The national postal operator is tendering for a floor-running parcel sorting robot with a conveyor on top. Its regional halls change their routes several times a year, and fixed sorters can't follow. Standing staff put parcels on the robot by hand. It then drives along fenced lanes, following codes on the floor, and discharges to a chute on either side. Small parcels bound for different chutes should share a trip; a long one travels alone.

The halls are dry and dusty, at 5 to 35 °C. Robots charge at docks already installed, and hall staff change battery packs themselves. People may enter a lane once it has been stopped, so each robot needs stop buttons that survive a fist or a shoe.

The maker is a sheet-metal and machining shop. Its deburring tumbler takes nothing over 300 mm long, and it has no brushing machine.

| Need | Target or limit |
|---|---|
| Volume | 400 a year |
| Price | at most €9,000 each, first-year tooling included |
| Size | within 1,000 × 650 × 900 mm high |
| Turning | on the spot, within a 1,200 mm circle |
| Carrying height | 650 to 850 mm |
| Payload | 20 kg in all, which may lie wholly at either end |
| Parcels | one of 700 × 400 mm, or two of 320 × 400 mm |
| Empty mass | at most 95 kg |
| Driving, loaded | 2 m/s, 1 m/s², over 5 mm floor steps |
| Discharge | parcel clear of the deck within 1 s |
| Endurance | 1.5 h of mixed work on a 10 minute charge |
| Existing dock | two sprung fingers 60 mm apart, 120 mm above the floor; 57.4 V, 30 A, 20 N each |
| Stop buttons | 250 N push |
| Pack change | 5 minutes, conveyor in place |
| Safety | ISO 3691-4 |

## Design

**What the hall's limits mean in newtons**

At the limits, 95 kg of robot and 20 kg of parcel make 115 kg. Speeding up at 1 m/s² takes 115 N, and rolling drag at 2% of the weight adds 23 N: 138 N in all, or 6.9 N m at each of two 200 mm wheels. The whole 20 kg may lie at one end of the deck, so each end must carry and discharge it alone.

**Carrying and throwing off**

1. **Two cross belts, side by side along the robot.** A tilting tray would need about 27° to slide cardboard at a friction of 0.5, and a sticky parcel would still hang on. One wide belt can't send two parcels to opposite sides. Two belts can, and they run together under a long parcel. Each is 357 mm wide for the 320 mm parcel, and the end plates stand 794 mm apart for the 700 mm one.

2. **A slider bed under each belt.** The belt runs over 1.5 mm stainless sheet between two 56 mm rollers, 486 mm apart. At an assumed friction of 0.25, 20 kg drags with 49 N. Speeding it up at 3 m/s² adds 60 N. That is 109 N × 30 mm = 3.3 N m, against 2.3 N m rated and 6.9 N m peak at the roller.

3. **A servo motor below each drive roller.** A toothed belt takes 17 teeth to 32. With the motor held to about 910 rpm, the belt runs at about 1.47 m/s. A drum motor would be tidier, but it is a second motor type to buy and stock. The price favours one 400 W frame used four times. A folded guard and a lid cover the toothed belt.

4. **One belt module, used twice.** The second is the first turned by 180°. This halves the fixtures and the spares. The side plates are 10 mm aluminium; in steel the four would add about 8 kg at deck height.

**Sharing the weight between wheels and castors**

5. **Driven wheels at mid-length, four castors.** With the driven wheels 300 mm nearer one end, the far deck corners would sweep a circle of about 1,570 mm. About the middle they sweep about 1,030 mm.

6. **Motor, reducer and wheel in line.** The 1.27 N m motor and 12:1 reducer give about 14 N m after losses, twice the need, and 250 rpm or 2.6 m/s. The servo drives hold the wheels to 191 rpm, which is 2 m/s. The reducer is rated 45 N m. It reaches into the dished wheel, so 84 mm stays free between the two drives, and the floor camera stands there at the turning centre.

7. **Each drive slides straight up and down on two posts.** On a trailing arm with its pivot at axle height and 125 mm away, a 140 N thrust would change the wheel's load by 140 × 100 / 125 = 112 N, nearly half of it. Vertical posts avoid that.

8. **Springs set the grip.** Each is 2.5 mm wire with nine coils, about 3.8 N/mm, compressed by 23 mm: 88 N. Two springs and about 6.2 kg of drive and wheel press each tyre down with nearly 240 N. At a friction of 0.6 that holds 140 N, which is the rated 14 N m. The carrier moves 8 mm each way between rubber buffers. A 5 mm drop costs 38 N of load, and the remaining 120 N of grip still exceeds the 69 N needed.

**Holding the deck above a base that must open**

9. **One central column.** Four corner posts would pierce the shell in four places and hem in the hood and the hatch. A 172 × 2 mm steel tube leaves openings before and behind it and carries the deck's cables inside. The worst moment comes when someone strikes a deck stop button with 250 N, 0.45 m out, while 20 kg lies at that end, 0.214 m out: 113 + 42 = 155 N m, or about 3.4 MPa in the plain tube. Even five times that beside a cable port would be 17 MPa, against S235's yield of 235 MPa. Strength doesn't settle its size.

10. **A folded steel spine on the column.** This 2 mm channel is open below, so the belt drives and cables go in from underneath. Dowels at every joint from the side frames up to the belt modules keep the deck square to the wheels.

**Skin, stops and power**

11. **Formed ABS covers.** A steel injection tool for a shell about 860 mm long can't be paid back over 400 pieces at this price. Vacuum forming can, but its wall varies from 1.5 to 7 mm, so the brackets and button plates behind the shell slide in slots and are drawn up to it. Among the covers, only the small nose panel is moulded.

12. **Steel behind every stop button.** Thin ABS won't take 250 N. In the base, a 3 mm plate stands on the pedestal: 250 N at the button's upper edge, × 104.5 mm over 264 mm³, is 99 MPa. On the deck, a 3 mm plate carries the button from the side plate. With the push at the button's edge, it sees about 110 MPa beside the button's hole. Both plates are S235, which yields at 235 MPa.

13. **Stop first, then cut the power.** A two-channel relay drops the belts at once and brakes the wheels at 8 N m each, inside their grip. At 115 kg, stopping from 2 m/s takes 115 × 2 / 160 = 1.44 s. After 1.5 s the relay removes wheel torque and the spring brakes fall in.

14. **A 50.4 V, 12 Ah pack under a tail hatch.** Ten minutes at 30 A returns 5 Ah, about 250 Wh, which allows 168 W on average for 1.5 h. Copper contacts meet the dock's fingers, and a contactor keeps them dead away from the dock.

**Making 400 a year**

- Sheet pieces are cut by laser and folded. The chassis and the column are welded steel, then powder coated.
- Small guards and plates go through the tumbler. The floor plate, side plates, spine covers, belt lids and other long pieces, such as the pedestal, spine channel and slider beds, are over 300 mm long, so their edges are broken on the mill.
- Drive carriers are milled from plate, with both bush seats reamed in one set-up.
- Roller tubes and caps are turned and pressed together. Wheel hubs are sand cast and machined, and the polyurethane tread is cured onto them.
- Motors, reducers, servo drives, castors, bearings, belts, battery, sensors and switchgear are bought.

**Putting it together, and getting back in**

1. Weld and coat the chassis and column; fit safety edges, loose shell brackets, castors, contactors and wheel servo drives.
2. Build each carrier with its posts, reducer and motor. Fit it, then its wheel and springs.
3. Fit the camera, bolt down the pedestal with its column, and tighten the posts.
4. Fit the power board, sensors, electronics plate and charging block. Leave slack in the motor leads for the 8 mm travel.
5. Lower the trimmed shell over the column, draw its brackets to it, and fit battery and covers.
6. Build the belt modules on the bench, bolt them to the spine, and set the deck on the column. Plug in the column's five leads from below.
7. Close the spine and end covers, set the wheel drives' limits of speed and torque, then test the stop circuit.

The battery comes out under the hatch, the electronics under the hood, the wheels' servo drives under the hood and the top panels together, and the fuses under the top panels.

**Against the brief**

| Target | Verdict |
|---|---|
| Volume | Not shown: the processes suit 400 a year, but machine and assembly hours have to be worked out |
| Price | Not costed, which must be done before release, tooling included; formed covers, one motor frame and the repeated belt module serve it |
| Size | Met: about 871 × 580 × 801 mm over screws, wheel arches and buttons |
| Turning | Met: about 1,030 mm |
| Carrying height | Met: 739 mm |
| Payload | 20 kg on either belt by calculation; to be tested |
| Parcels | Met: 357 mm belts, 794 mm between end plates |
| Mass | 75 kg estimated; to be weighed |
| Driving | 2 m/s, held by the servo drives, and twice the torque needed; grip, hard stops and 5 mm steps to be tested |
| Discharge | About 0.6 s worked out for 473 mm of travel; to be tested |
| Endurance | Missed if the specified 350 W is drawn throughout: 525 Wh against 250 Wh. The mean draw of mixed work must be worked out, then tested; above 168 W, the buyer must be asked for a longer charge |
| Dock | Met for finger position: contacts 60 mm apart, from 105 to about 130 mm above the floor; contact heating at 30 A and backing in at the capped torque to be tested |
| Stop buttons | The steel plates hold by calculation; the bought buttons and pressed-in nuts to be tested |
| Pack change | Two hatch screws, two nuts and the plugs; to be timed |
| Environment | To be tested, dust above all |
| ISO 3691-4 | To be assessed |

Weak spots, the first two still open:

- The safety edges stand only 4 mm proud and the deck overhangs them. They guard against low things at docking speed; fenced lanes and the nose's range sensors do the rest. Neither edge feels a person caught between deck and dock, whom the rated 14 N m a wheel would press with 280 N. So the wheel drives are held to 4 N m each while the robot backs into the dock: 80 N in all, against 2 × 20 N for the fingers and 23 N of drag. Whether the castors still swing round at that has to be tested. Against crushing, the deck's tail end needs a safety edge of its own, or the buyer must confirm that nobody can stand at a dock in use; neither is done yet.
- The tyres would hold a stop at 11 N m a wheel, but with 20 kg at the nose end its 220 N at an estimated 0.43 m height makes 95 N m, and the parcel adds 196 N × 0.214 m = 42 N m. The castors' 452 N at 0.27 m resists only 122 N m, so the tail castors would lift by about 8 mm, until the drive springs had relaxed enough. The stop is therefore eased to 8 N m a wheel. Even so, 160 N × 0.43 m + 42 N m = 111 N m is only 9% under 122 N m, with the height estimated and rolling drag left out, so a test must show that the tail stays down. The height must first be worked out from weighed parts; if the tail lifts, the stop must be eased further and the relay's delay lengthened to match. From 2.6 m/s the stop at 8 N m would take 1.9 s, and the brakes would fall in on turning wheels; from the 2 m/s that the drives allow, it ends 0.06 s before they do.
- The shell comes off only after the deck.

design.py (build123d, millimetres) builds the pieces and their assembly, and ends with product, the parts list, where each made piece names the folder of its shop programs. Its other words: bodies: what moves as one, the first standing still; joins: how the copies of a body hold; joints: a tree, each at 0 in the pose drawn; stops: copies that meet at the end of a range; couples: gears, screws, belts and cables; rolls: how it runs on the floor; springs: their two ends; cables: drawn only; order: each copy with the way it comes from, and how far; show: about six seconds of the product at work; along: threaded on before the wire is fixed; carries: the load of its use; yearly: how many are made in a year; spec: the ratings, loads, sizes and flows of such a product; drives: what moves each axis; tools: tool points with their payload; tolerances: datums, sizes and fits that matter, by piece. Part 1 of 4:

FILE: design.py
import functools
import math

from build123d import *

# The nose points to -x. Covers and chassis sheets are drawn where they stand; paired pieces are drawn for the +y side or the +x end.
# Cut metal edges that a hand meets are broken 0.3 before coating.

UP = (Align.CENTER, Align.CENTER, Align.MIN)
DOWN = (Align.CENTER, Align.CENTER, Align.MAX)
CLEARANCE = {3: 3.4, 4: 4.5, 5: 5.5, 6: 6.6, 8: 9}  # holes for screws
TURNED = (Rot(0, 0, 0), Rot(0, 0, 180))  # a piece and its twin across the column

# ---- Body shell and trims
RIM_Z, TOP_Z, SHELL_WALL = 36, 327, 2.9
HALF_WIDTH, DRAFT = 266, 1.2
TRIM, BOND = 3, 0.15  # trims stand so far proud of the shell, on a film of glue
SEAM_X, SEAM_GAP = 175, 0.5
# Facets from the nose round to the tail: bearing, distance from the column at the rim, lean, radius of the blend before it.
SKIRT = [(5, 431, DRAFT, 1300), (84, 291, DRAFT, 60), (90, HALF_WIDTH, DRAFT, 600), (96, 291, DRAFT, 600), (175, 431, DRAFT, 100)]
SHOULDER = [(5, 446, 8.3, 1300), (63, 416, 16.7, 70), (90, 387.5, 26, 200), (175, 620, 5, 40)]
HOOD_CURVE = (400, 626, 345)  # the top falls away round an upright axis: its x, radius of the flat, radius of the fall
TAIL_CURVE = (-150, 408, 195)
EDGE_R = 7
AXLE_Z = 100
ARCH_R, FENDER_R, FENDER_PROUD, FENDER_TAPER = 114, 141, 24, 15
RECESS_W, RECESS_Z, RECESS_Y, RECESS_LIP, RECESS_WINDOW = 166, (253, 319), 238, 6, (150, 54, 5)
BAND_LOW_Z, BAND_TOP_Y, TAIL_BAND_Z = 295.5, 243, 262
BUTTON_Y, BUTTON_Z, SWITCH_X, RESET_X, BUTTON_HOLE = 234.5, 286, 48, 44, 22.3
BUTTON_T, BUTTON_HALF, BUTTON_TOP, BUTTON_FOOT, BUTTON_SCREW, EAR_W, EAR_LEAN = 3, 88, 317, 197, (104, 213), 24, 1  # a steel plate behind the recess's window takes a kick on the stop button
SWITCH_KEY, SWITCH_KEY_AT = 3.2, 11.4  # a notch above the hole keeps the main switch from turning
PANEL_W, PANEL_Z = 316, (162, 272)
CHIN_W, CHIN_Z = 520, (153, 300)
LAMP_Y, LAMP_Z, LAMP_HOLE, LAMP_POCKET, LAMP_SUNK = (-45, -15, 15, 45), 233, 16.5, (124, 30), 0.5
SLOT_Y, SLOT_Z, SLOT_SIZE = (-150, -50, 50, 150), 102, (30, 63)
GRILLE_AT, GRILLE_PITCH, GRILLE_SLOT, GRILLE_LEAN = (-376, 222, 190), 7.5, 3.1, 40
GRILLE = [(2, 7), (1, 10), (0, 14), (-2, 18), (-3, 21), (-4, 23), (-6, 22), (-7, 20), (-8, 18), (-7, 16), (-4, 14), (-1, 12), (3, 10)]  # ends of each slot
# Outlines from above, as corners (x, y, radius) of the +y half.
HOOD_PLAN = [(-425, 85, 0), (-399, 161, 20), (-372, 192, 90), (-252, BAND_TOP_Y, 220), (-150, BAND_TOP_Y, 0)]
CHEEK_PLAN = [(-460, 186, 0), (-238, 261.5, 330), (-150, 261.5, 0)]
TAIL_PLAN = [(150, 261.5, 0), (248, 261.5, 600), (406, 245, 100), (428, 0, 1300)]
HATCH_PLAN = [(150, BAND_TOP_Y, 0), (262, BAND_TOP_Y, 90), (340, 110, 150)]
SPOILER_X, SPOILER_W, SPOILER_Z = (345, 381), 290, 306
# Three service openings leave a tie across the top on each side of the column, with a tongue for the screws of the hood or the hatch.
OPENING_Y, TIE_X, TONGUE = 222, (113, 141), (201, 36)
NOSE_OPENING = [(250, OPENING_Y, 200), (377, 170, 15)]  # over the electronics, the sensor rail and the wheel drives
TAIL_OPENING = [(240, OPENING_Y, 60), (327, 128, 20)]  # over the battery, the contactors and the chopper
COLUMN_D, COLUMN_GAP = 172, 4
PANEL_SCREW = (125, 75)
HOOD_SCREW = (189, 24)  # the hatch's lie opposite
RIM_SCREW_X, RIM_SCREW_Z, END_SCREW_Y, EAR_X, EAR_Z = (172, 211), 57, 116, 104, 238
SHELL_HOLE = 6.5  # wide, so that the plastic can grow
DRAW_IN, DRAW_SLOT = 1.5, 6  # the formed wall may be 1.5 to 7 thick, so all that meets its inside slides in a slot, and is drawn to it by the shell's screws
GRIP_X, GRIP_SIZE, GRIP_PITCH, GRIP_EDGE = 256, (32, 150, 12), 100, 4
STRIP_W, STRIP_T, STRIP_Y = 16, 4, 234  # a tapped strip carries each tie from side to side, on 0.5 of polyurethane adhesive (drawn touching) that lets the plastic grow
EDGE_Z, EDGE_W, EDGE_PROUD, EDGE_END, EDGE_LEAD = 24, 15, 4, 120, (408, 95)
CHARGE_WINDOW, CHARGE_Z = (130, 50), 120

# ---- Welded chassis
FLOOR_Z, FLOOR_T, FLOOR_INSET = 30, 3, 8
FLOOR_TOP = FLOOR_Z + FLOOR_T
NOTCH_Y, CASTOR_WELL, CAMERA_HOLE, AIR_INLET = 232, 142, 64, (140, 150)
CASTOR_X, CASTOR_Y, CASTOR_H, CASTOR_HOLES = 300, 175, 100, (61.5, 51.5)
CASTOR_D, CASTOR_W, CASTOR_TRAIL, CASTOR_T = 75, 25, 30, 2.5
BRIDGE_HALF, BRIDGE_Y, BRIDGE_T = 77, 215, 3
BRIDGE_TOP = CASTOR_H + BRIDGE_T
FRAME_Y, FRAME_T, FRAME_TOP, FRAME_LIP = 199, 4, 190, 37
DRIVE_WINDOW, FRAME_WINDOW = (100, 112), (120, 95, 70)
TENON_W, TENON_H, TENON_PLAY, FRAME_TENON_X, BRIDGE_TENON_Y = 20, 2.5, 0.3, 170, 62.5  # frames and bridges stand in slots of the floor plate for welding
PEDESTAL_X, PEDESTAL_Y, PEDESTAL_T, PEDESTAL_LIP = 150, 236, 4, 30
PEDESTAL_TOP = FRAME_TOP + PEDESTAL_T
PEDESTAL_SCREW_X, PEDESTAL_SCREW_Y, PEDESTAL_HOLE = (-120, -40, 40, 120), 175, 7
DOWEL_D, DOWEL_L, DOWEL_OUT, DOWEL_DEPTH, DOWEL_HOLE = 5, 12, 4, 10, 5.2  # two at each joint from the frames up to the belt modules keep the deck square to the wheels
FRAME_DOWEL, FOOT_DOWEL, HEAD_DOWEL, PLATE_DOWEL_Y = (80, PEDESTAL_SCREW_Y), (106, 0), (80, 70), 42
BRACKET_W, BRACKET_T, BRACKET_FOOT, BRACKET_NUT, BRACKET_ABOVE = 24, 3, 32, 22, 10

# ---- Wheels; sizes along the axle are distances from the robot's middle
WHEEL_D, WHEEL_W, WHEEL_Y, HUB_D = 200, 50, 264, 172
HUB_HOLE, HUB_HOLE_CIRCLE, HUB_PHASE, HUB_DISH = 28, 112, 4, 3
HUB_RECESS, HUB_RECESS_DEPTH, HUB_EYE = 56, 7, 14
HUB_RIM, HUB_WEB, HUB_BOSS = 7, 8, 62
OUTPUT_Y, OUTPUT_D, OUTPUT_CIRCLE, OUTPUT_PILOT = 262, 40, 31.5, 3  # ISO 9409-1 circle of 31.5
REDUCER_D, REDUCER_FLANGE, REDUCER_FLANGE_T, REDUCER_CIRCLE, REDUCER_BACK, WHEEL_RATIO = 82, 104, 5, 93, 178, 12
MOTOR_SQUARE, MOTOR_FLANGE, MOTOR_PILOT, MOTOR_CIRCLE, MOTOR_SHAFT, MOTOR_SHAFT_L, KEY_W = 60, 7, 50, 70, 14, 30, 5  # servo flange of the 60 frame
MOTOR_L, BRAKE_L, ENCODER_L, PLUG_H, ROTOR_D = 78, 36, 22, 12, 30
MOTOR_RATED, MOTOR_PEAK, MOTOR_RPM = 1.27, 3.8, 2290  # the wheel drives hold their motors to this, of 3000 rpm, for 2 m/s

# ---- Suspension
# Each drive rides straight up and down on two posts, so that driving and braking leave its wheel's load as the springs set it.
CARRIER_Y, CARRIER_T, CARRIER_BOSS, LEDGE_Z, TOWER_Z, TOWER_W, TRAVEL = 220, 30, 56, 104, 151, 34, 8
GUIDE_X, GUIDE_D, GUIDE_THREAD, GUIDE_HOLE = 125, 12, 18, 6.2
BUSH_D, BUSH_L = 21, 30  # LM12UU, set in its H7 seat with retaining compound
SPRING_X, SPRING_D, SPRING_WIRE, SPRING_COILS, SPRING_FREE = 85, 25, 2.5, 9, 103
SEAT_T, SEAT_PILOT = 3, 8
SPRING_L, GUIDE_L = FRAME_TOP - LEDGE_Z - 2 * SEAT_T, FRAME_TOP - FLOOR_TOP
BUFFER_D, BUFFER_H, BUFFER_STUD, BUMP_Y = 20, 20, 18, 213
CARRIER_LOW, CARRIER_TOP = FLOOR_TOP + BUFFER_H + TRAVEL, FRAME_TOP - BUFFER_H - TRAVEL

# ---- Column
COLUMN_WALL = 2
FOOT_D, FOOT_W, FOOT_BORE, FOOT_T, FOOT_CIRCLE = 240, 224, 160, 8, 212
HEAD_SIZE, HEAD_T, HEAD_NOTCH = (196, 184), 6, (32, 89)  # notches leave the inner plates' screws in reach beside the tube
REGISTER_D, REGISTER_DEPTH = COLUMN_D + 1, 2  # the tube's seat in foot and head; the welding jig takes both by their dowel holes
COLUMN_LOW = PEDESTAL_TOP + FOOT_T - REGISTER_DEPTH
HEAD_SCREWS = [(i * x, j * y) for x, y in ((86, 48), (60, 80)) for i in (-1, 1) for j in (-1, 1)]
COLUMN_PORT, COLUMN_PORT_Z, BASE_PORT_Z, LINER_T = 44, 624, 262, 1.5  # cable ports: two inside the spine, and one facing the power board

# ---- Spine
DECK_X, SPINE_Y, SPINE_Z, SPINE_TAPER, COVER_T = 434, 105, (596, 662), (285, 627), 1.5
COVER_SCREW_X, COVER_SCREW_Z = (43, 148, 253, 289, 389), 652
COVER_SLIT = 3  # between the cover's ramp and each of its sides
CHANNEL_T, CHANNEL_LOW, CHANNEL_X = 2, 604, 430
CHANNEL_Y, WEB_Z = SPINE_Y - COVER_T - 0.2, SPINE_Z[1] - CHANNEL_T
COLUMN_HIGH = WEB_Z - HEAD_T + REGISTER_DEPTH
GROMMET_X, GROMMET_Z, GROMMET = 205, 629, (25, 19, 31)  # hole, bore and lip
END_PORT_X, END_GROMMET = 418, (16, 12, 21)

# ---- Belt module; the rear one is drawn, with its drive roller at -y
PLATE_T, INNER_X, OUTER_X, PLATE_Y, PLATE_R = 10, 4, 397, 274, 8
PLATE_LOW, INNER_TOP, OUTER_TOP, TAB_Y = 682, 735, 774, 110
INNER_FEET, OUTER_FEET, FOOT_DEPTH = (-94, 94), (-85, 0, 85), 12
ROLLER_Y, ROLLER_Z, ROLLER_D = 243, 709, 56
BELT_X, BELT_T = (36, 393), 2
BEAD_X, BEAD_W, BEAD_H = 385, 6, 3.5  # guide under the belt
TUBE_X, TUBE_WALL, TUBE_BORE, CAP_L, SPIGOT_L, PRESS = (52, 376), 3, 50.5, 18, 14, 0.09
SHAFT_D, SHAFT_X, SEAT_FLOOR, BEARING_FLOAT = 14, (8, 404), 3, 2  # the bearing at the outer end locates the roller both ways, and the other floats on the shaft
BEARING_BORE, BEARING_D, BEARING_W, BEARING_SUNK = 12, 32, 10, 4  # 6201
BEARING_GRIP = 0.02  # an N7 seat, as the outer ring turns in aluminium
BORE_GROOVE, BORE_CLIP_T, BORE_CLIP_PLAY = (33.7, 1.3), 1.2, 0.1  # a circlip to DIN 472 for 32 shuts each outer ring in against its cap's shoulder
BEARING_X = (TUBE_X[0] - CAP_L + BEARING_SUNK, TUBE_X[1] + CAP_L - BEARING_SUNK - BEARING_W)
TAKE_UP_PITCH = 22  # two screws draw each end of the idler out, to about 250 N a strand, and set the belt's track
TAKE_UP_BLOCK, TAKE_UP_WINDOW = (24, 32), (225, 263)
MEMBER_Y, MEMBER_SIZE, MEMBER_PORTS = (-150, 0, 150), (40, 20), 20
BED_X, BED_Y, BED_T, BED_LIP, STUD_X = (14.5, 378), 205, 1.5, 14, (80, 334)
BED_Z = ROLLER_Z + ROLLER_D / 2
MEMBER_Z = BED_Z - BED_T - MEMBER_SIZE[1] / 2
TOOTH_PITCH, BELT_TEETH, MOTOR_TEETH, ROLLER_TEETH, TOOTH_W, TOOTH_X = 5, 66, 17, 32, 15, 25  # HTD 330-5M-15
GROOVE_W, GROOVE_DEPTH, TIP_R, PITCH_LINE, PULLEY_FACE = 3.2, 2.16, 0.5, 0.57, 17  # HTD 5M grooves
MOTOR_POST_L, MOTOR_BEARING, HANGER_HALF = 35, 40, 35  # the motor hangs so many degrees inboard of plumb, with room for a key between it and the spine
MOTOR_POST_FLATS = 10  # wide, so that the motor's standoffs bear on the inner plate to both sides of its slots
GUARD_T, GUARD_X, GUARD_KNEE, GUARD_LEAN = 1.5, (15, 34), 686, 38  # the cover at the roller runs on down over the motor's pulley
GUARD_TOPS = (734, 675, 712)  # before the roller, under the belt, and inboard
GUARD_LIP, GUARD_LIP_LEAN, GUARD_CORNER = 12, 10, 8  # under the roller the tray's wall and floor rise toward the conveyor belt, so that it draws no finger in
LID_X, LID_Y, LID_KNEE, LID_DROP, LID_LOW, LID_SCREW_Y = 32, 250, 255.5, 16.5, 714, (-200, -75, 75, 200)  # a lid shuts the toothed belt in from above, just under the carrying face
MOTOR_X = INNER_X + PLATE_T + MOTOR_POST_L + GUARD_T
BEAM_Y, BEAM_Z, BEAM_SIZE, BEAM_PITCH = 257.5, 752.5, (11, 31, 20), 25
END_WALL, END_DRAFT, END_EDGE, END_GAP = 2, 2.6, 5, 0.2  # the walls lean so that the cover leaves its tool
END_SCREWS = [*[(y, 765) for y in (-222, -111, 0, 111, 222)], (-220, 698), (220, 698), (-61, 682), (61, 682)]
DECK_STOP, DECK_STOP_HOLE = (418, 160), 16.2
STOP_PLATE, STOP_PITCH, NOTCH_DEPTH = (32, 44, 3), 24, 22.4

# ---- Electrics
BATTERY_X, BATTERY_SIZE, TRAY_T, TRAY_WALL = 265, (110, 240, 160), 2, 30
BATTERY_TOP = BRIDGE_TOP + TRAY_T + BATTERY_SIZE[2]
ROD_X, ROD_Y, ROD_L, BAR_W, BAR_T, PAD_T = 241, 134, 195, 24, 4, 3
STRAP_SIZE, STRAP_T = (20, 110, 32), 1.5
BLOCK_X, BLOCK_W, BLOCK_H, BLOCK_SCREW = (352, 416), 110, 30, (362, 40)
CONTACT_Y, CONTACT_W, CONTACT_T, CONTACT_SCREW, TERMINAL_X, TERMINAL_POCKET = 30, 36, 2, (402, 10), 385, (12, 8)
LUG_W, LUG_T, LUG_L, LUG_TUBE, LUG_BARREL = 9.5, 1.7, 18.25, 5.5, 8  # ring terminal for 6 mm2 and M5
SHELF_X, SHELF_Y, SHELF_T, MOUNTS = (-371, -225), 166, 3, ((-335, -255), (-62, 62))
SHELF_TOP, SHELF_MID = BRIDGE_TOP + BUFFER_H + SHELF_T, sum(SHELF_X) / 2
RAIL_T, RAIL_Y, RAIL_TOP, RAIL_FOOT, RAIL_SCREW = 3, 172, 134, 27, (-361, 100)
RAIL_X = -CASTOR_X - BRIDGE_HALF - RAIL_T
RANGER_SIZE, RANGER_SCREW = (40, 68, 28), (12, 118)
RANGER_TOP, M8_AT, M8_THREAD, M8_PLUG = SLOT_Z + RANGER_SIZE[1] / 2, 12, (2, 8), (10, 32)  # an M8 socket to IEC 61076-2-104 stands on each sensor's top
STAND_X, STAND_W, STAND_H, STAND_T, STAND_FOOT = 64, 50, 104, 2, 24
CAMERA_SIZE, CAMERA_PITCH, LIGHT_D, LIGHT_CIRCLE = (34, 34, 40), 24, 92, 80
# Cased units: size of the case, screw holes in the base, and sockets on the lid.
BASE_T, SOCKET = 4, (12, 12, 8)
SERVO_DRIVE = ((116, 68, 30), ((-64, 64), (-28, 28)), ((-42, -14, 14, 42), (-20, 20)))
COMPUTER = ((110, 84, 36), ((-61, 61), (-30, 30)), ((-14, 14, 42), (22,)))
CONVERTER = ((110, 56, 30), ((-61, 61), (-18, 18)), ((-42, -14, 14, 42), (0,)))
SAFETY_RELAY = ((116, 24, 60), ((-64, 64), (0,)), ((-49, -35, -21, -7, 7, 21, 35, 49), (0,)))
CONTACTOR = ((52, 48, 56), ((-32, 32), (0,)), ((-17, 0, 17), (0,)))
FUSE_HOLDER = ((60, 26, 26), ((-36, 36), (0,)), ((-18, 18), (0,)))
CHOPPER = ((100, 50, 48), ((-56, 56), (-15, 15)), ((0,), (0,)))
DECK_SOCKET = ((50, 22, 12), ((-31, 31), (0,)), ((-17, 0, 17), (0,)))
ELBOW_H, ELBOW_AXIS, ELBOW_BOOT = 14, 8, 14  # the angled plugs of the belt drives
WHEEL_DRIVE_AT, TAIL_BAY_X, CONTACTOR_Y = (-186, 120), 178, 140  # drives, contactors and chopper stand in the open bays before and behind the pedestal
BELT_DRIVE_X, DECK_SOCKET_AT, FUSE_X, FUSE_Y = 200, (230, 80), 60, (-156, -128)
COMPUTER_Y, CONVERTER_Y, RELAY_Y = -120, 104, 150
BOARD_T, BOARD_INSET, STANDOFF_L, STANDOFF_D = 1.6, 5, (20, 12), 4.2  # standoffs of the power board and the control board
CONTROL_BOARD, POWER_BOARD, POWER_Y, PLUG_SEAT = (140, 96), (220, 80), 152, 5
POWER_PLUGS = {"bus": (92, 25), "return": (92, 7), "contactor": (92, -11), "battery": (92, -27), "chopper": (70, -22), "right wheel": (51, -22), "left wheel": (29, -22), "rear belt": (9, -22), "front belt": (-9, -22),
               "converter": (-52, -28), "dock": (-88, -24), "dock sense": (-72, -33), "precharge": (-100, -6)}
BLADE_Y, BLADE_PEG, FEED_X = -2, 2.4, 22  # pegged holders for ATO fuses: one behind each output's plug, and one to each side of the converter's
BLADE_X = [*[POWER_PLUGS[name][0] for name in ("left wheel", "right wheel", "rear belt", "front belt", "chopper")], *[POWER_PLUGS["converter"][0] + x for x in (FEED_X, -FEED_X)]]
CONTROL_PLUGS = {"ranger 1": (-50, 39), "ranger 2": (-33, 39), "relay": (-15, 39), "supply": (15, 39), "dock sense": (33, 39), "ring light": (50, 39), "charge contactor": (61, 0),
                 "ranger 4": (-50, -39), "ranger 3": (-33, -39), "computer": (-15, -39), "battery": (15, -39), "drives": (33, -39), "main switch": (50, -39), "lamps": (-61, 0)}

# ---- Standard parts
HEADS = {"ISO4762": {3: (5.5, 3), 4: (7, 4), 5: (8.5, 5), 6: (10, 6), 8: (13, 8)}, "ISO7380": {3: (5.7, 1.65), 4: (7.6, 2.2), 5: (9.5, 2.75), 6: (10.5, 3.3), 8: (14, 4.4)}}
LOCK_NUTS = {4: (7, 5), 5: (8, 6.2), 6: (10, 7)}
CLINCH = {4: (5.4, 7.9, 2), 5: (6.4, 8.7, 2), 6: (8.7, 11, 4), 8: (10.5, 12.7, 5.5)}  # shank, body, height
PANEL_T, LAMP_DEPTH = TRIM - BOND, 36


def sin(angle):
    return math.sin(math.radians(angle))


def cos(angle):
    return math.cos(math.radians(angle))


def tan(angle):
    return math.tan(math.radians(angle))


def rounded(corners):
    """A face through the corners (x, y) or (x, y, radius)."""
    with BuildSketch(mode=Mode.PRIVATE) as sketch:
        points = [c[:2] for c in corners]
        clockwise = sum(a[0] * b[1] - a[1] * b[0] for a, b in zip(points, points[1:] + points[:1])) < 0
        Polygon(*(points[::-1] if clockwise else points), align=None)
        for x, y, radius in [c for c in corners if len(c) > 2 and c[2]]:
            fillet(sketch.vertices().sort_by_distance((x, y, 0))[0], radius)
    return sketch.sketch.face()


def both_halves(corners):
    """The corners of the +y half, and their mirror images."""
    return [*corners, *[(c[0], -c[1], *c[2:]) for c in corners[::-1] if abs(c[1]) > 1e-6]]


def rounded_at(x, y, width, height, radius):
    return rounded([(x + i * width / 2, y + j * height / 2, radius) for i, j in ((-1, -1), (1, -1), (1, 1), (-1, 1))])


def mirrored(corners):
    """The corners of the right-hand half, and their mirror images."""
    return [*corners, *[(-c[0], *c[1:]) for c in corners[::-1] if abs(c[0]) > 1e-6]]


def folded(line, thickness):
    """The section of a sheet that lies to the left of this line, folded with a radius of its thickness."""
    points = [Vector(p) for p in line]
    ways = [(b - a).normalized() for a, b in zip(points, points[1:])]
    near, far = [], []
    for point, a, b in zip(points, [ways[0], *ways], [*ways, ways[-1]]):
        turn = a.cross(b).Z
        radii = (2 * thickness, thickness) if turn > 1e-6 else (thickness, 2 * thickness) if turn < -1e-6 else (0, 0)
        across = point + Vector(-(a + b).Y, (a + b).X) * (thickness / (1 + a.dot(b)))
        near.append((point.X, point.Y, radii[0]))
        far.append((across.X, across.Y, radii[1]))
    return rounded(near + far[::-1])


def turned(profile):
    """A solid of revolution about z through the corners (radius, z) or (radius, z, rounding)."""
    return Solid.revolve(Plane.XZ * rounded(profile), 360, Axis.Z)


def ring(diameter, count, start=0):
    return [(diameter / 2 * cos(start + 360 * k / count), diameter / 2 * sin(start + 360 * k / count)) for k in range(count)]


def grid(xs, ys, x=0, y=0):
    return [(x + i, y + j) for i in xs for j in ys]


def either(size):
    return -size, size


def opposite(point):
    """A point and its twin across the column."""
    return [point, (-point[0], -point[1])]


def locating_holes(pair, d=DOWEL_HOLE):
    """A close hole at the first point, and at the second a slot that points to it."""
    (x0, y0), (x1, y1) = pair
    with BuildSketch(mode=Mode.PRIVATE) as holes:
        with Locations((x0, y0)):
            Circle(d / 2)
        with Locations((x1, y1)):
            SlotCenterToCenter(2, d, rotation=math.degrees(math.atan2(y1 - y0, x1 - x0)))
    return holes.sketch


def facing(at, way):
    """A place whose z points this way."""
    return Plane(at, z_dir=way).location


# ================================================================ the skin


def facet(bearing, distance, lean, grow=0.0):
    normal = Vector(-cos(bearing) * cos(lean), sin(bearing) * cos(lean), sin(lean))
    return Plane(Vector(-cos(bearing) * distance, sin(bearing) * distance, RIM_Z) + normal * grow, z_dir=normal)


def faceted(facets, low, grow):
    """A block cut back to leaning facets on both sides, with a blend between neighbours."""
    sides = [facet(side * a, d, lean, grow) for side in (1, -1) for a, d, lean, _ in facets[::side]]
    radii = [f[3] for f in facets]
    with BuildPart() as body:
        with Locations((0, 0, low)):
            Box(1400, 1000, TOP_Z + 10 - low, align=UP)
        for plane in sides:
            split(bisect_by=plane, keep=Keep.BOTTOM)
        for k, radius in enumerate([*radii, radii[0], *radii[:0:-1]]):
            fillet([e for e in body.edges() if all(abs(p.to_local_coords(e @ t).Z) < 1e-4 for p in (sides[k - 1], sides[k]) for t in (0, 1))], radius + grow)
    return body.part


def roof(curve, grow, spin):
    centre, flat, fall = curve
    with BuildPart() as body:
        with BuildSketch(Plane.XZ) as profile:
            Rectangle(flat + fall + grow, TOP_Z + grow + 50, align=Align.MIN)
            fillet(profile.vertices().group_by(Axis.X)[-1].sort_by(Axis.Y)[-1], fall + grow)
        revolve(axis=Axis.Z)
    return Pos(centre, 0, -50) * Rot(0, 0, spin) * body.part


@functools.cache
def cap(grow):
    """Nose, cheeks and shoulders under the falling top: the face that the trims lie on."""
    with BuildPart() as body:
        add(faceted(SHOULDER, RIM_Z - 20, grow))
        add(roof(HOOD_CURVE, grow, 0), mode=Mode.INTERSECT)
        add(roof(TAIL_CURVE, grow, 180), mode=Mode.INTERSECT)
        split(bisect_by=Plane.XY.offset(RIM_Z - 15))
        top = [f for f in body.faces() if f.geom_type == GeomType.TORUS or f.center().Z > TOP_Z + grow - 0.1]
        rim = [e for f in top for e in f.edges() if e.bounding_box().max.Z > 200 and sum(e in g.edges() for g in top) == 1]
        fillet(rim, EDGE_R + grow)
    return body.part


SIDE = Plane((0, HALF_WIDTH, RIM_Z), x_dir=(-1, 0, 0), z_dir=(0, cos(DRAFT), sin(DRAFT)))  # the flat +y flank; its y runs up from the rim


def arch(radius, flare=1.5):
    """An upturned U about the axle, on the flank."""
    x, y, foot = radius * cos(flare), AXLE_Z - RIM_Z + radius * sin(flare), -30
    with BuildSketch(mode=Mode.PRIVATE) as sketch:
        with BuildLine():
            ThreePointArc((x, y), (0, AXLE_Z - RIM_Z + radius), (-x, y))
            Polyline((-x, y), (-x - (y - foot) * tan(flare), foot), (x + (y - foot) * tan(flare), foot), (x, y))
        make_face()
    return sketch.sketch.face()


@functools.cache
def hull(grow):
    """The whole outside of the shell, running on below its rim."""
    with BuildPart() as fender:
        ends = (-10, FENDER_PROUD + grow)
        loft([Pos(0, 0, h) * arch(FENDER_R + grow / cos(FENDER_TAPER) - h * tan(FENDER_TAPER)) for h in ends], ruled=True)
        fillet([e for e in fender.edges().group_by(Axis.Z)[-1] if e.center().Y > -20], 14 + grow)
    with BuildPart() as body:
        add(faceted(SKIRT, RIM_Z - 12, grow))
        add(cap(grow), mode=Mode.INTERSECT)
        add([turn * SIDE.location * fender.part for turn in TURNED])
        split(bisect_by=Plane.XY.offset(RIM_Z - 10))
        flanks = [(turn * SIDE.offset(grow).location).inverse() for turn in TURNED]
        spots = [(e, (flank * Pos(e @ 0.5)).position) for e in body.edges() for flank in flanks]
        fillet([e for e, p in spots if abs(p.Z) < 0.05 and abs(p.X) < FENDER_R + 8 and 0 < p.Y < AXLE_Z + FENDER_R], 6 - grow)
    return body.part


def on_end(y, z, facets=SKIRT, grow=0.0):
    """The plane that touches the bowed nose at y and z; its y runs up."""
    bearing, distance, lean, radius = facets[0]
    nose = facet(math.copysign(bearing, y), distance, lean, grow)
    back, blend = Vector(cos(lean), 0, -sin(lean)), math.degrees(math.asin(abs(nose.z_dir.Y)))
    angle = math.copysign(min(math.degrees(math.asin(abs(y) / (radius + grow))), blend), y)
    ridge = Vector(-(distance - (z - RIM_Z) * tan(lean) + grow / cos(lean)) / cos(bearing), y, z)
    depth = (radius + grow) / cos(blend) - (radius + grow - y * sin(angle)) / cos(angle)
    normal = back * -cos(angle) + Vector(0, sin(angle), 0)
    touching = Plane(ridge + back * depth, x_dir=Vector(0, 0, 1).cross(normal), z_dir=normal)
    return Plane(touching.location * Pos(0, (z - touching.origin.Z) / touching.y_dir.Z))


def on_side(x, z):
    return SIDE.location * Pos(x, (z - RIM_Z) / cos(DRAFT))


RIM_SCREWS = [turn * place for turn in TURNED for place in [*[on_side(s * x, RIM_SCREW_Z) for x in RIM_SCREW_X for s in (-1, 1)], *[on_end(s * END_SCREW_Y, RIM_SCREW_Z).location for s in (-1, 1)]]]
EAR_SCREWS = [turn * on_side(s * EAR_X, EAR_Z) for turn in TURNED for s in (-1, 1)]
TOP_SCREWS = [point for x, y in (PANEL_SCREW, HOOD_SCREW) for point in grid(either(x), either(y))]
HATCH_HOLES = {CLEARANCE[4]: grid(HOOD_SCREW[:1], either(HOOD_SCREW[1])), CLEARANCE[3]: grid([GRIP_X], either(GRIP_PITCH / 2))}
LAMPS = [on_end(y, LAMP_Z, SHOULDER, TRIM - LAMP_SUNK).location for y in LAMP_Y]
FRONT = Plane((-450, 0, 0), x_dir=(0, -1, 0), z_dir=(-1, 0, 0))  # the nose, seen from ahead
FLANK = Plane((0, 300, 0), x_dir=(-1, 0, 0), z_dir=(0, 1, 0))  # the +y side, seen from beside it


def cheek(side):
    """The plane of a cheek's grille; its y runs up."""
    bearing = SHOULDER[1][0] - 8
    return Plane((GRILLE_AT[0], side * GRILLE_AT[1], GRILLE_AT[2]), x_dir=(-sin(bearing) * side, -cos(bearing), 0), z_dir=(-cos(bearing), side * sin(bearing), 0))


def grille(side):
    """Ends of the grille's slanted slots in that plane."""
    across = [(k - (len(GRILLE) - 1) / 2) * GRILLE_PITCH for k in range(len(GRILLE))]
    return [[(-side * (u * cos(GRILLE_LEAN) - v * sin(GRILLE_LEAN)), u * sin(GRILLE_LEAN) + v * cos(GRILLE_LEAN)) for v in ends] for u, ends in zip(across, GRILLE)]


def shell_windows():
    """What is routed out of the shell: from above, from each side, from ahead and from behind."""
    with BuildSketch(mode=Mode.PRIVATE) as slots:
        with Locations([(y, SLOT_Z) for y in SLOT_Y]):
            SlotOverall(SLOT_SIZE[1], SLOT_SIZE[0], rotation=90)
    tie = [(*TONGUE, 12), (TIE_X[1], TONGUE[1], 12), (TIE_X[1], OPENING_Y, 20)]
    return {"top": [rounded_at(0, 0, 2 * TIE_X[0], 2 * OPENING_Y, 20), *[turn * rounded(both_halves(tie + end)) for turn, end in zip(TURNED, (TAIL_OPENING, NOSE_OPENING))]],
            "side": [Pos(0, RIM_Z) * arch(ARCH_R), rounded_at(0, sum(RECESS_Z) / 2, RECESS_W + 8, RECESS_Z[1] - RECESS_Z[0] + 7, 12)],
            "nose": [*slots.sketch.faces(), rounded_at(0, LAMP_Z, 130, 40, 10)],
            "tail": [rounded_at(0, CHARGE_Z, *CHARGE_WINDOW, 8)]}


def make_body_shell():
    windows = shell_windows()
    with BuildPart() as shell:
        add(hull(0))
        add(hull(-SHELL_WALL), mode=Mode.SUBTRACT)
        split(bisect_by=Plane.XY.offset(RIM_Z))
        with BuildSketch(Plane.XY.offset(TOP_Z + 1)):
            add(windows["top"])
        extrude(amount=-55, mode=Mode.SUBTRACT)
        with BuildSketch(*[Plane(turn * FLANK.location) for turn in TURNED]):
            add(windows["side"])
        extrude(amount=-70, mode=Mode.SUBTRACT)
        for turn, name in zip(TURNED, ("nose", "tail")):
            with BuildSketch(Plane(turn * FRONT.location)):
                add(windows[name])
            extrude(amount=-60, mode=Mode.SUBTRACT)
        for side in (-1, 1):
            with BuildSketch(cheek(side)):
                for ends in grille(side):
                    SlotArc(Edge.make_line(*ends), GRILLE_SLOT)
            extrude(amount=35, both=True, mode=Mode.SUBTRACT)
        with Locations(*RIM_SCREWS, *EAR_SCREWS):
            Cylinder(SHELL_HOLE / 2, 20, mode=Mode.SUBTRACT)
        with Locations([(x, y, TOP_Z) for x, y in TOP_SCREWS]):
            Cylinder(CLEARANCE[5] / 2, 20, mode=Mode.SUBTRACT)
    return shell.part


def half_oval(width, heights, above):
    """The lower half of an ellipse in the view from ahead, with straight sides on up to `above`."""
    low, high = heights
    with BuildSketch(mode=Mode.PRIVATE) as sketch:
        with BuildLine():
            add(Pos(0, high) * Edge.make_ellipse(width / 2, high - low, start_angle=180, end_angle=360))
            Polyline((width / 2, high), (width / 2, above), (-width / 2, above), (-width / 2, high))
        make_face()
    return sketch.sketch.face()


def plan(corners, grow=0.0):
    face = rounded(both_halves(corners))
    return Face(face.outer_wire().offset_2d(grow, Kind.INTERSECTION)) if grow else face


@functools.cache
def overlay():
    """The layer that the nose band, nose panel, hood and tail hatch are cut from."""
    return cap(TRIM).split(Plane.XY.offset(CHIN_Z[0] - 20)) - cap(BOND)


def make_nose_band():
    """Along the cheeks its lower edge tapers out onto the shell, which it is bonded to all over."""
    with BuildPart() as band:
        add(overlay())
        split(bisect_by=Plane.YZ.offset(-SEAM_X - SEAM_GAP), keep=Keep.BOTTOM)
        extrude(plan(CHEEK_PLAN), TOP_Z + 10, dir=(0, 0, 1), mode=Mode.INTERSECT)
        extrude(Pos(0, 0, PANEL_Z[1] - 30) * plan(HOOD_PLAN), 120, dir=(0, 0, 1), mode=Mode.SUBTRACT)
        with BuildSketch(FRONT):
            with Locations((0, CHIN_Z[1] - 30)):
                Rectangle(2 * CHIN_W, 200, align=(Align.CENTER, Align.MAX))
            add(half_oval(CHIN_W, CHIN_Z, TOP_Z), mode=Mode.SUBTRACT)
            add(half_oval(PANEL_W, PANEL_Z, PANEL_Z[1] + 30))
        extrude(amount=-75, mode=Mode.SUBTRACT)
    return band.part


def panel_outline():
    return half_oval(PANEL_W - 2 * SEAM_GAP, (PANEL_Z[0] + SEAM_GAP, PANEL_Z[1]), PANEL_Z[1] + 30)


def panel_blank():
    """The panel as moulded, with the shallow pocket that its lamps stand in."""
    with BuildPart() as pocket:
        with BuildSketch(FRONT), Locations((0, LAMP_Z)):
            SlotOverall(*LAMP_POCKET)
        extrude(amount=-70)
        add(faceted(SHOULDER, RIM_Z - 20, TRIM - LAMP_SUNK), mode=Mode.SUBTRACT)
    with BuildPart() as panel:
        with BuildSketch(FRONT):
            add(panel_outline())
        extrude(amount=-70)
        add(overlay(), mode=Mode.INTERSECT)
        split(bisect_by=Plane.XY.offset(PANEL_Z[1]), keep=Keep.BOTTOM)
        add(pocket.part, mode=Mode.SUBTRACT)
    return panel.part


def make_nose_panel():
    with BuildPart() as panel:
        add(panel_blank())
        with Locations(*LAMPS):
            Cylinder(LAMP_HOLE / 2, 20, mode=Mode.SUBTRACT)
    return panel.part


def make_hood():
    with BuildPart() as hood:
        extrude(Pos(0, 0, PANEL_Z[1] + SEAM_GAP) * plan(HOOD_PLAN, -SEAM_GAP), 100, dir=(0, 0, 1))
        split(bisect_by=Plane.YZ.offset(-SEAM_X - SEAM_GAP), keep=Keep.BOTTOM)
        add(overlay(), mode=Mode.INTERSECT)
        with Locations([(x, y, TOP_Z) for x, y in TOP_SCREWS if x < -SEAM_X]):
            Cylinder(CLEARANCE[4] / 2, 20, mode=Mode.SUBTRACT)
    return hood.part


def make_tail_hatch():
    with BuildPart() as hatch:
        extrude(Pos(0, 0, PANEL_Z[1]) * plan(HATCH_PLAN, -SEAM_GAP), 100, dir=(0, 0, 1))
        split(bisect_by=Plane.YZ.offset(SEAM_X + SEAM_GAP))
        add(overlay(), mode=Mode.INTERSECT)
        for d, points in HATCH_HOLES.items():
            with Locations([(x, y, TOP_Z) for x, y in points]):
                Cylinder(d / 2, 20, mode=Mode.SUBTRACT)
    return hatch.part


@functools.cache
def tail(grow):
    """The tail's face with its spoiler."""
    with BuildPart() as spoiler:
        sections = []
        for z in (SPOILER_Z - 70, SPOILER_Z + grow):
            out = grow + (SPOILER_Z - z) * tan(6)
            corners = [(SPOILER_X[0] - 60, SPOILER_W / 2 + out), (SPOILER_X[1] - 14 + out, SPOILER_W / 2 + out, 20 + out), (SPOILER_X[1] + 6 + out, 0, 550 + out)]
            sections.append(Pos(0, 0, z) * rounded(both_halves(corners)))
        loft(sections, ruled=True)
        fillet([e for e in spoiler.edges().group_by(Axis.Z)[-1] if e.center().X > SPOILER_X[0] - 59], 4 + grow)
    return cap(grow) + spoiler.part


def make_tail_band():
    with BuildPart() as band:
        add(tail(TRIM))
        split(bisect_by=Plane.YZ.offset(SEAM_X + SEAM_GAP))
        split(bisect_by=Plane.XY.offset(TAIL_BAND_Z))
        add(tail(BOND), mode=Mode.SUBTRACT)
        extrude(plan(TAIL_PLAN), TOP_Z + 10, dir=(0, 0, 1), mode=Mode.INTERSECT)
        extrude(plan(HATCH_PLAN), TOP_Z + 10, dir=(0, 0, 1), mode=Mode.SUBTRACT)
    return band.part


@functools.cache
def recessed_side(grow):
    """The middle of the +y shoulder with the button recess sunk into it."""
    sunk = TRIM - grow
    with BuildPart() as side:
        add(faceted(SKIRT, RECESS_Z[0] - 40, grow))
        add(cap(grow), mode=Mode.INTERSECT)
        with Locations((0, RECESS_Y - 30, 0)):
            Box(2 * SEAM_X + 20, 100, 2 * TOP_Z, align=(Align.CENTER, Align.MIN, Align.MIN), mode=Mode.INTERSECT)
        sections = []
        for y in (RECESS_Y - sunk, HALF_WIDTH + 10):
            out = sunk - (HALF_WIDTH - y) * tan(4)
            sections.append(FLANK.offset(y - FLANK.origin.Y) * rounded_at(0, sum(RECESS_Z) / 2, RECESS_W + 2 * out, RECESS_Z[1] - RECESS_Z[0] + 2 * out, 10 + out))
        loft(sections, ruled=True, mode=Mode.SUBTRACT)
        edges = [e for e in side.edges(Select.NEW) if e.center().Y > RECESS_Y + 1]
        fillet(edges, 0.15 + grow)
    return side.part


def side_band_outline():
    lip, low = RECESS_W / 2 + RECESS_LIP, RECESS_Z[0] - RECESS_LIP
    return rounded(mirrored([(lip, low, 15), (lip, BAND_LOW_Z, 4), (SEAM_X, BAND_LOW_Z), (SEAM_X, TOP_Z + 20)]))


def make_side_band():
    with BuildPart() as band:
        with BuildSketch(FLANK):
            add(side_band_outline())
        extrude(amount=-80)
        with Locations((0, BAND_TOP_Y, TOP_Z - 1)):
            Box(4 * SEAM_X, 40, 10, align=(Align.CENTER, Align.MAX, Align.MIN), mode=Mode.SUBTRACT)
        add(recessed_side(TRIM), mode=Mode.INTERSECT)
        add(recessed_side(BOND), mode=Mode.SUBTRACT)
        with BuildSketch(FLANK):
            add(rounded_at(0, BUTTON_Z, *RECESS_WINDOW))
        extrude(amount=-80, mode=Mode.SUBTRACT)
    return band.part


def make_button_plate():
    """It hangs in the shell by two ears, and its foot is screwed to the pedestal."""
    ear = (on_side(0, EAR_Z) * Pos(0, 0, -SHELL_WALL)).position
    flat, half = BUTTON_Y - 3 * BUTTON_T, EAR_X + EAR_W / 2
    ear_line = [(flat, PEDESTAL_TOP), *[(ear.Y - (z - ear.Z) * tan(EAR_LEAN), z) for z in (PEDESTAL_TOP, EAR_Z + BRACKET_ABOVE)]]
    with BuildPart() as plate:
        with BuildSketch(Plane.XY.offset(PEDESTAL_TOP)):
            add(rounded(mirrored([(half, BUTTON_FOOT, 4), (half, flat)])))
            with Locations((0, BUTTON_FOOT)):
                SlotCenterToCenter(2 * (BUMP_Y + DRAW_IN - BUTTON_FOOT), 17, rotation=90, mode=Mode.SUBTRACT)  # round the buffer's nut
            with Locations(grid(either(BUTTON_SCREW[0]), [BUTTON_SCREW[1] + DRAW_IN])):
                SlotCenterToCenter(DRAW_SLOT, CLEARANCE[5], rotation=90, mode=Mode.SUBTRACT)
        extrude(amount=BUTTON_T)
        extrude(Plane.YZ * folded([(flat, PEDESTAL_TOP), (BUTTON_Y, PEDESTAL_TOP), (BUTTON_Y, BUTTON_TOP)], BUTTON_T), BUTTON_HALF, both=True)
        fillet(plate.edges().filter_by(Axis.Y).group_by(Axis.Z)[-1], 6)
        for x in either(EAR_X):
            extrude(Plane.YZ.offset(x) * folded(ear_line, BUTTON_T), EAR_W / 2, both=True)
        with BuildSketch(FLANK.offset(BUTTON_Y - FLANK.origin.Y)):
            with Locations(grid((-SWITCH_X, 0, RESET_X), [BUTTON_Z])):
                Circle(BUTTON_HOLE / 2)
            with Locations((-SWITCH_X, BUTTON_Z + SWITCH_KEY_AT)):
                Circle(SWITCH_KEY / 2)
        extrude(amount=-BUTTON_T, mode=Mode.SUBTRACT)
        with Locations(*[facing((x, ear.Y, ear.Z), (0, cos(EAR_LEAN), sin(EAR_LEAN))) for x in either(EAR_X)]):
            Hole(CLINCH[5][0] / 2, 10)
    return plate.part


def top_panel_outline():
    with BuildSketch(mode=Mode.PRIVATE) as sketch:
        with Locations((0, SEAM_GAP / 2)):
            Rectangle(2 * SEAM_X, BAND_TOP_Y - 1.5 * SEAM_GAP, align=(Align.CENTER, Align.MIN))
        Circle(COLUMN_D / 2 + COLUMN_GAP, mode=Mode.SUBTRACT)
        with Locations([(x, y) for x, y in TOP_SCREWS if abs(x) < SEAM_X and y > 0]):
            Circle(CLEARANCE[4] / 2, mode=Mode.SUBTRACT)
    return sketch.sketch.face()


def make_top_panel():
    with BuildPart() as panel:
        extrude(top_panel_outline(), TRIM, dir=(0, 0, 1))
    return panel.part


def make_nut_strip():
    """A bar under the shell's tie, with two fingers under its tongue."""
    (back, front), tip = [PANEL_SCREW[0] + side for side in either(STRIP_W / 2)], HOOD_SCREW[0] + STRIP_W / 2
    near, far = [HOOD_SCREW[1] + side for side in either(STRIP_W / 2)]
    with BuildPart() as strip:
        with BuildSketch():
            add(rounded(both_halves([(x, y, 4) for x, y in ((front, near), (tip, near), (tip, far), (front, far), (front, STRIP_Y), (back, STRIP_Y))])))
            with Locations([(x, y) for x, y in TOP_SCREWS if x > 0]):
                Circle(4 / 2, mode=Mode.SUBTRACT)
        extrude(amount=STRIP_T)
    return strip.part


def make_hatch_grip():
    width, length, height = GRIP_SIZE
    with BuildPart() as grip:
        with BuildSketch():
            RectangleRounded(width, length, 12)
        extrude(amount=height)
        fillet(grip.edges().group_by(Axis.Z)[-1], GRIP_EDGE)
        with GridLocations(0, GRIP_PITCH, 1, 2):
            Cylinder(3 / 2, height - 2.5, align=UP, mode=Mode.SUBTRACT)
    return grip.part


def skirt_plan(inset):
    """The shell's rim from above, drawn in by so much."""
    corners = [(-(SKIRT[0][1] - inset) / cos(SKIRT[0][0]), 0, SKIRT[0][3] - inset)]
    for (a, p, *_), (b, q, _, radius) in zip(SKIRT, SKIRT[1:]):
        p, q = p - inset, q - inset
        corners.append(((q * sin(a) - p * sin(b)) / sin(b - a), (q * cos(a) - p * cos(b)) / sin(b - a), radius - inset))
    return rounded(both_halves([*corners, (-corners[0][0], 0, corners[0][2])]))


def make_safety_edge(end):
    """A rubber profile round the floor plate's nose (-1) or tail (1)."""
    with BuildPart() as edge:
        extrude(Pos(0, 0, EDGE_Z) * skirt_plan(-EDGE_PROUD), RIM_Z - 0.3 - EDGE_Z, dir=(0, 0, 1))
        fillet(edge.edges().group_by(Axis.Z)[0], 4)
        for inset, z in ((2, FLOOR_TOP), (FLOOR_INSET - 0.3, FLOOR_Z), (EDGE_W, 0)):
            extrude(Pos(0, 0, z) * skirt_plan(inset), RIM_Z, dir=(0, 0, 1), mode=Mode.SUBTRACT)
        split(bisect_by=Plane((end * EDGE_END, 0, 0), z_dir=(end, 0, 0)))
    return edge.part


# ================================================================ chassis, suspension and wheels


def lugs(unit, place):
    """Places of the screws that hold a cased unit down."""
    return [place * Pos(x, y, BASE_T) for x, y in grid(*unit[1])]


def board_holes(size):
    """Corners, and the middle of each long side."""
    xs, ys = [(-side / 2 + BOARD_INSET, *[0] * (side == max(size)), side / 2 - BOARD_INSET) for side in size]
    return grid(xs, ys)


def below(places):
    return [(p.position.X, p.position.Y) for p in places]


WHEEL_DRIVES = [Pos(WHEEL_DRIVE_AT[0], y, FLOOR_TOP) * Rot(0, 0, 90) for y in either(WHEEL_DRIVE_AT[1])]
CONTACTORS = [Pos(TAIL_BAY_X, y, FLOOR_TOP) * Rot(0, 0, 90) for y in either(-CONTACTOR_Y)]  # drive, then charge
CHOPPER_PLACE = Pos(TAIL_BAY_X, 0, FLOOR_TOP) * Rot(0, 0, 90)
FUSES = [Pos(FUSE_X, y, PEDESTAL_TOP) for y in FUSE_Y]  # main, then charge
FUSE_SCREWS = [p for place in FUSES for p in lugs(FUSE_HOLDER, place)]
FLOOR_SCREWS = [*[p for place in WHEEL_DRIVES for p in lugs(SERVO_DRIVE, place)], *[p for place in CONTACTORS for p in lugs(CONTACTOR, place)], *lugs(CHOPPER, CHOPPER_PLACE),
                *[Pos(x, y, FLOOR_TOP + BASE_T) for x, y in ring(LIGHT_CIRCLE, 4, 45)]]
STAND_HOLES = grid(either(STAND_X + STAND_FOOT - 8), either(STAND_W / 2 - 10))
FLOOR_NUTS = below(FLOOR_SCREWS) + STAND_HOLES
POWER_POSTS = [(x, POWER_Y + y) for x, y in board_holes(POWER_BOARD)]
CASTORS = grid(either(CASTOR_X), either(CASTOR_Y))
CASTOR_BOLTS = grid(either(CASTOR_HOLES[0] / 2), either(CASTOR_HOLES[1] / 2))
BLOCK_SCREWS = grid(BLOCK_SCREW[:1], either(BLOCK_SCREW[1]))
RAIL_SCREWS = grid(RAIL_SCREW[:1], either(RAIL_SCREW[1]))
PEDESTAL_SCREWS = grid(PEDESTAL_SCREW_X, either(PEDESTAL_SCREW_Y))
BUTTON_SCREWS = grid(either(BUTTON_SCREW[0]), either(BUTTON_SCREW[1]))
GUIDES, LEDGES = [[(x, y) for y in either(CARRIER_Y) for x in either(along)] for along in (GUIDE_X, SPRING_X)]
BRACKETS = [place * Pos(0, 0, -SHELL_WALL) for place in RIM_SCREWS]
BRACKET_HEEL = -(RIM_SCREW_Z - FLOOR_TOP - SHELL_WALL * sin(DRAFT)) / cos(DRAFT)
BRACKET_SOLE = Pos(0, BRACKET_HEEL) * Rot(DRAFT - 90, 0, 0) * Pos(0, BRACKET_NUT)  # under the nut in a bracket's foot: z points up, y inward


def make_floor_plate():
    with BuildPart() as plate:
        with BuildSketch():
            add(skirt_plan(FLOOR_INSET))
            add([rounded_at(0, y, 2 * ARCH_R, 100, 10) for y in either(NOTCH_Y + 50)], mode=Mode.SUBTRACT)
            Circle(CAMERA_HOLE / 2, mode=Mode.SUBTRACT)
            with Locations(CASTORS):
                Circle(CASTOR_WELL / 2, mode=Mode.SUBTRACT)
            add([rounded_at(x, 0, *AIR_INLET, 12) for x in either(CASTOR_X)], mode=Mode.SUBTRACT)  # cooling air and a socket spanner come in under the bridges
            with Locations(FLOOR_NUTS):
                Circle(CLINCH[4][0] / 2, mode=Mode.SUBTRACT)
            for pair in (GUIDES[:2], GUIDES[2:]):
                add(locating_holes(pair, GUIDE_HOLE), mode=Mode.SUBTRACT)
            for sole in [Plane(bracket * BRACKET_SOLE * Pos(0, DRAW_IN)) for bracket in BRACKETS]:
                with Locations((sole.origin.X, sole.origin.Y)):
                    SlotCenterToCenter(DRAW_SLOT, CLEARANCE[5], rotation=math.degrees(math.atan2(sole.y_dir.Y, sole.y_dir.X)), mode=Mode.SUBTRACT)
            with Locations(grid(either(FRAME_TENON_X), either(FRAME_Y - FRAME_T / 2))):
                Rectangle(TENON_W + TENON_PLAY, FRAME_T + TENON_PLAY, mode=Mode.SUBTRACT)
            with Locations(grid(either(CASTOR_X - BRIDGE_HALF + BRIDGE_T / 2), either(BRIDGE_TENON_Y))):
                Rectangle(BRIDGE_T + TENON_PLAY, TENON_W + TENON_PLAY, mode=Mode.SUBTRACT)
            with Locations(grid(either(EDGE_LEAD[0]), EDGE_LEAD[1:])):
                Circle(7 / 2, mode=Mode.SUBTRACT)
        extrude(amount=FLOOR_T)
    return plate.part

def make_castor_bridge():
    """An upturned channel over two castors; its holes serve the nose and the tail alike."""
    inner, outer = CASTOR_X - BRIDGE_HALF, CASTOR_X + BRIDGE_HALF
    with BuildPart() as bridge:
        extrude(Plane.XZ * folded([(outer, FLOOR_TOP), (outer, BRIDGE_TOP), (inner, BRIDGE_TOP), (inner, FLOOR_TOP)], BRIDGE_T), BRIDGE_Y, both=True)
        with Locations([(inner + BRIDGE_T / 2, y, FLOOR_TOP) for y in either(BRIDGE_TENON_Y)]):
            Box(BRIDGE_T, TENON_W, TENON_H, align=DOWN)
        with BuildSketch(Plane.XY.offset(BRIDGE_TOP)):
            add(rounded_at(CASTOR_X, 0, 76, 96, 12))
            with Locations([(CASTOR_X + x, y + side) for x, y in CASTOR_BOLTS for side in either(CASTOR_Y)]):
                Circle(CLINCH[8][0] / 2)
            with Locations([(-x, y) for x, y in grid(*MOUNTS)]):
                Circle(CLEARANCE[6] / 2)
            with Locations(grid([ROD_X], either(ROD_Y))):
                Circle(CLINCH[6][0] / 2)
            with Locations(BLOCK_SCREWS):
                Circle(CLEARANCE[5] / 2)
            with Locations([(-x, y) for x, y in RAIL_SCREWS]):
                Circle(CLINCH[4][0] / 2)
        extrude(amount=-BRIDGE_T, mode=Mode.SUBTRACT)
        with BuildSketch(Plane.YZ.offset(inner)):
            add([rounded_at(y, 66, 100, 36, 12) for y in (-125, 0, 125)])
        extrude(amount=BRIDGE_T, mode=Mode.SUBTRACT)
        with BuildSketch(Plane.YZ.offset(outer)):
            add(rounded_at(0, 66, 160, 36, 12))
        extrude(amount=-BRIDGE_T, mode=Mode.SUBTRACT)
    return bridge.part


def make_side_frame():
    end, shoulder = CASTOR_X - BRIDGE_HALF, FRAME_TOP - 2 * FRAME_T - 4
    with BuildPart() as frame:
        extrude(Plane.YZ * folded([(FRAME_Y, shoulder), (FRAME_Y, FRAME_TOP), (FRAME_Y - FRAME_LIP, FRAME_TOP)], FRAME_T), PEDESTAL_X, both=True)
        with BuildSketch(Plane.XZ.offset(-FRAME_Y)):
            add(rounded(mirrored([(end, FLOOR_TOP), (end, BRIDGE_TOP - 2 * BRIDGE_T), (PEDESTAL_X, shoulder - 12), (PEDESTAL_X, shoulder)])))
            add(rounded_at(0, AXLE_Z + 2, *DRIVE_WINDOW, 30), mode=Mode.SUBTRACT)
            add([rounded_at(x, FRAME_WINDOW[1], FRAME_WINDOW[2], FRAME_WINDOW[2], 20) for x in either(FRAME_WINDOW[0])], mode=Mode.SUBTRACT)
            with Locations(grid(either(FRAME_TENON_X), [FLOOR_TOP])):
                Rectangle(TENON_W, 2 * TENON_H)
        extrude(amount=FRAME_T)
        with Locations([(x, PEDESTAL_SCREW_Y, FRAME_TOP) for x in PEDESTAL_SCREW_X]):
            Hole(CLINCH[6][0] / 2, FRAME_T)
        with Locations((*FRAME_DOWEL, FRAME_TOP)):
            Hole(DOWEL_D / 2, FRAME_T)
    return frame.part


def make_shell_bracket():
    """Drawn about the shell's screw, with z square to the leaning shell."""
    heel = Vector(BRACKET_HEEL, 0)
    with BuildPart() as bracket:
        extrude(Plane.YZ * folded([(BRACKET_ABOVE, 0), heel, heel + Vector(sin(DRAFT), -cos(DRAFT)) * BRACKET_FOOT], BRACKET_T), BRACKET_W / 2, both=True)
        with Locations(Pos(), BRACKET_SOLE * Pos(0, 0, BRACKET_T)):
            Hole(CLINCH[5][0] / 2, BRACKET_T)
    return bracket.part


def make_pedestal():
    """A bridge over the drives, with stiffening lips; beside the column it carries the fuses and the power board."""
    flat, lip_y = PEDESTAL_X - 2 * PEDESTAL_T, FRAME_Y - FRAME_LIP - 6
    with BuildPart() as pedestal:
        with BuildSketch(Plane.XY.offset(FRAME_TOP)):
            add(rounded(mirrored(both_halves([(flat - 3, lip_y), (flat - 3, lip_y + 5), (PEDESTAL_X, lip_y + 5, 3), (PEDESTAL_X, PEDESTAL_Y, 6)][::-1]))))
        extrude(amount=PEDESTAL_T)
        for turn in TURNED:
            extrude(turn * (Plane.XZ * folded([(PEDESTAL_X, FRAME_TOP - PEDESTAL_LIP), (PEDESTAL_X, PEDESTAL_TOP), (flat - 10, PEDESTAL_TOP)], PEDESTAL_T)), lip_y, both=True)
        with BuildSketch(Plane.XY.offset(FRAME_TOP)):
            Circle(FOOT_BORE / 2)
            for points, d in ((ring(FOOT_CIRCLE, 8, 22.5), CLEARANCE[8]), (PEDESTAL_SCREWS + GUIDES, PEDESTAL_HOLE), (grid([0], either(BUMP_Y)), CLEARANCE[6]), (LEDGES, SEAT_PILOT),
                              (BUTTON_SCREWS, CLINCH[5][0]), (below(FUSE_SCREWS), CLINCH[4][0]), (POWER_POSTS, STANDOFF_D)):
                with Locations(points):
                    Circle(d / 2)
            add([locating_holes(opposite(dowel)) for dowel in (FRAME_DOWEL, FOOT_DOWEL)])
        extrude(amount=PEDESTAL_T, mode=Mode.SUBTRACT)
    return pedestal.part


def make_column_tube():
    with BuildPart() as tube:
        with BuildSketch(Plane.XY.offset(COLUMN_LOW)):
            Circle(COLUMN_D / 2)
            Circle(COLUMN_D / 2 - COLUMN_WALL, mode=Mode.SUBTRACT)
        extrude(amount=COLUMN_HIGH - COLUMN_LOW)
        with Locations((0, 0, COLUMN_PORT_Z)):
            Cylinder(COLUMN_PORT / 2, 2 * COLUMN_D, rotation=(0, 90, 0), mode=Mode.SUBTRACT)
        with Locations(facing((0, COLUMN_D / 2, BASE_PORT_Z), (0, 1, 0))):
            Hole(COLUMN_PORT / 2, COLUMN_D / 4)
    return tube.part


def make_column_foot():
    with BuildPart() as foot:
        with BuildSketch():
            Circle(FOOT_D / 2)
            Rectangle(FOOT_D, FOOT_W, mode=Mode.INTERSECT)
            for points, d in (([(0, 0)], FOOT_BORE), (ring(FOOT_CIRCLE, 8, 22.5), 8), (opposite(FOOT_DOWEL), DOWEL_D)):
                with Locations(points):
                    Circle(d / 2, mode=Mode.SUBTRACT)
        extrude(amount=FOOT_T)
        with Locations((0, 0, FOOT_T)):
            Hole(REGISTER_D / 2, REGISTER_DEPTH)
    return foot.part


def make_column_head():
    with BuildPart() as head:
        with BuildSketch():
            RectangleRounded(*HEAD_SIZE, 24)
            add([rounded_at(0, y, HEAD_NOTCH[0], 10, 2) for y in either(HEAD_NOTCH[1] + 5)], mode=Mode.SUBTRACT)
            for points, d in (([(0, 0)], FOOT_BORE), (HEAD_SCREWS, CLEARANCE[6]), (opposite(HEAD_DOWEL), DOWEL_D)):
                with Locations(points):
                    Circle(d / 2, mode=Mode.SUBTRACT)
        extrude(amount=HEAD_T)
        Hole(REGISTER_D / 2, REGISTER_DEPTH)
    return head.part


def carrier_outline():
    """The drive carrier from the side, about the axle: a boss, a ledge for a spring on each side of it, and two towers."""
    low, ledge, tower, top = [z - AXLE_Z for z in (CARRIER_LOW, LEDGE_Z, TOWER_Z, CARRIER_TOP)]
    near, far = GUIDE_X - TOWER_W / 2, GUIDE_X + TOWER_W / 2
    return rounded(mirrored([(24, -CARRIER_BOSS, 40), (64, low, 40), (far, low, 4), (far, tower, 4), (near, tower, 4), (near, ledge, 9), (CARRIER_BOSS, ledge, 9), (CARRIER_BOSS, 28, 30), (26, top, 20)]))


def make_drive_carrier():
    """Alike on both faces, so that one carrier fits both sides."""
    with BuildPart() as carrier:
        with BuildSketch():
            add(carrier_outline())
            Circle(REDUCER_D / 2, mode=Mode.SUBTRACT)
        extrude(amount=CARRIER_T / 2, both=True)
        with Locations(*[facing((x, 0, 0), (0, 1, 0)) for x in either(GUIDE_X)]):
            Hole(BUSH_D / 2)
        chamfer(carrier.edges().filter_by(GeomType.CIRCLE).filter_by(lambda e: e.is_closed), 0.5)
        with Locations(ring(REDUCER_CIRCLE, 6, 30)):
            Hole(5 / 2)
        with Locations(*[facing((x, LEDGE_Z - AXLE_Z, 0), (0, 1, 0)) for x in either(SPRING_X)]):
            Hole(SEAT_PILOT / 2, 5)
        with Locations(*[facing((x, CARRIER_LOW - AXLE_Z, 0), (0, -1, 0)) for x in either(SPRING_X)]):
            Hole(6 / 2, BUFFER_STUD + 2)
    return carrier.part


def seat_profile():
    """The spring holds the pilot in its hole."""
    r, pilot = SPRING_D / 2 - SPRING_WIRE - 0.3, SEAT_PILOT / 2 - 0.2
    return [(pilot - 0.6, -PEDESTAL_T), (pilot, -PEDESTAL_T + 0.6), (pilot, 0), (SPRING_D / 2, 0), (SPRING_D / 2, SEAT_T), (r, SEAT_T), (r, SEAT_T + 8), (r - 1, SEAT_T + 10)]


def make_spring_seat():
    profile = seat_profile()
    with BuildPart() as seat:
        add(turned([(0, profile[0][1]), *profile, (0, profile[-1][1])]))
    return seat.part


def make_spring():
    with BuildPart() as spring:
        Cylinder(SPRING_D / 2, SPRING_L, align=UP)
        Hole(SPRING_D / 2 - SPRING_WIRE)
    return spring.part


HUB_FACE, HUB_SEAT = WHEEL_W / 2 - HUB_DISH, OUTPUT_Y - WHEEL_Y
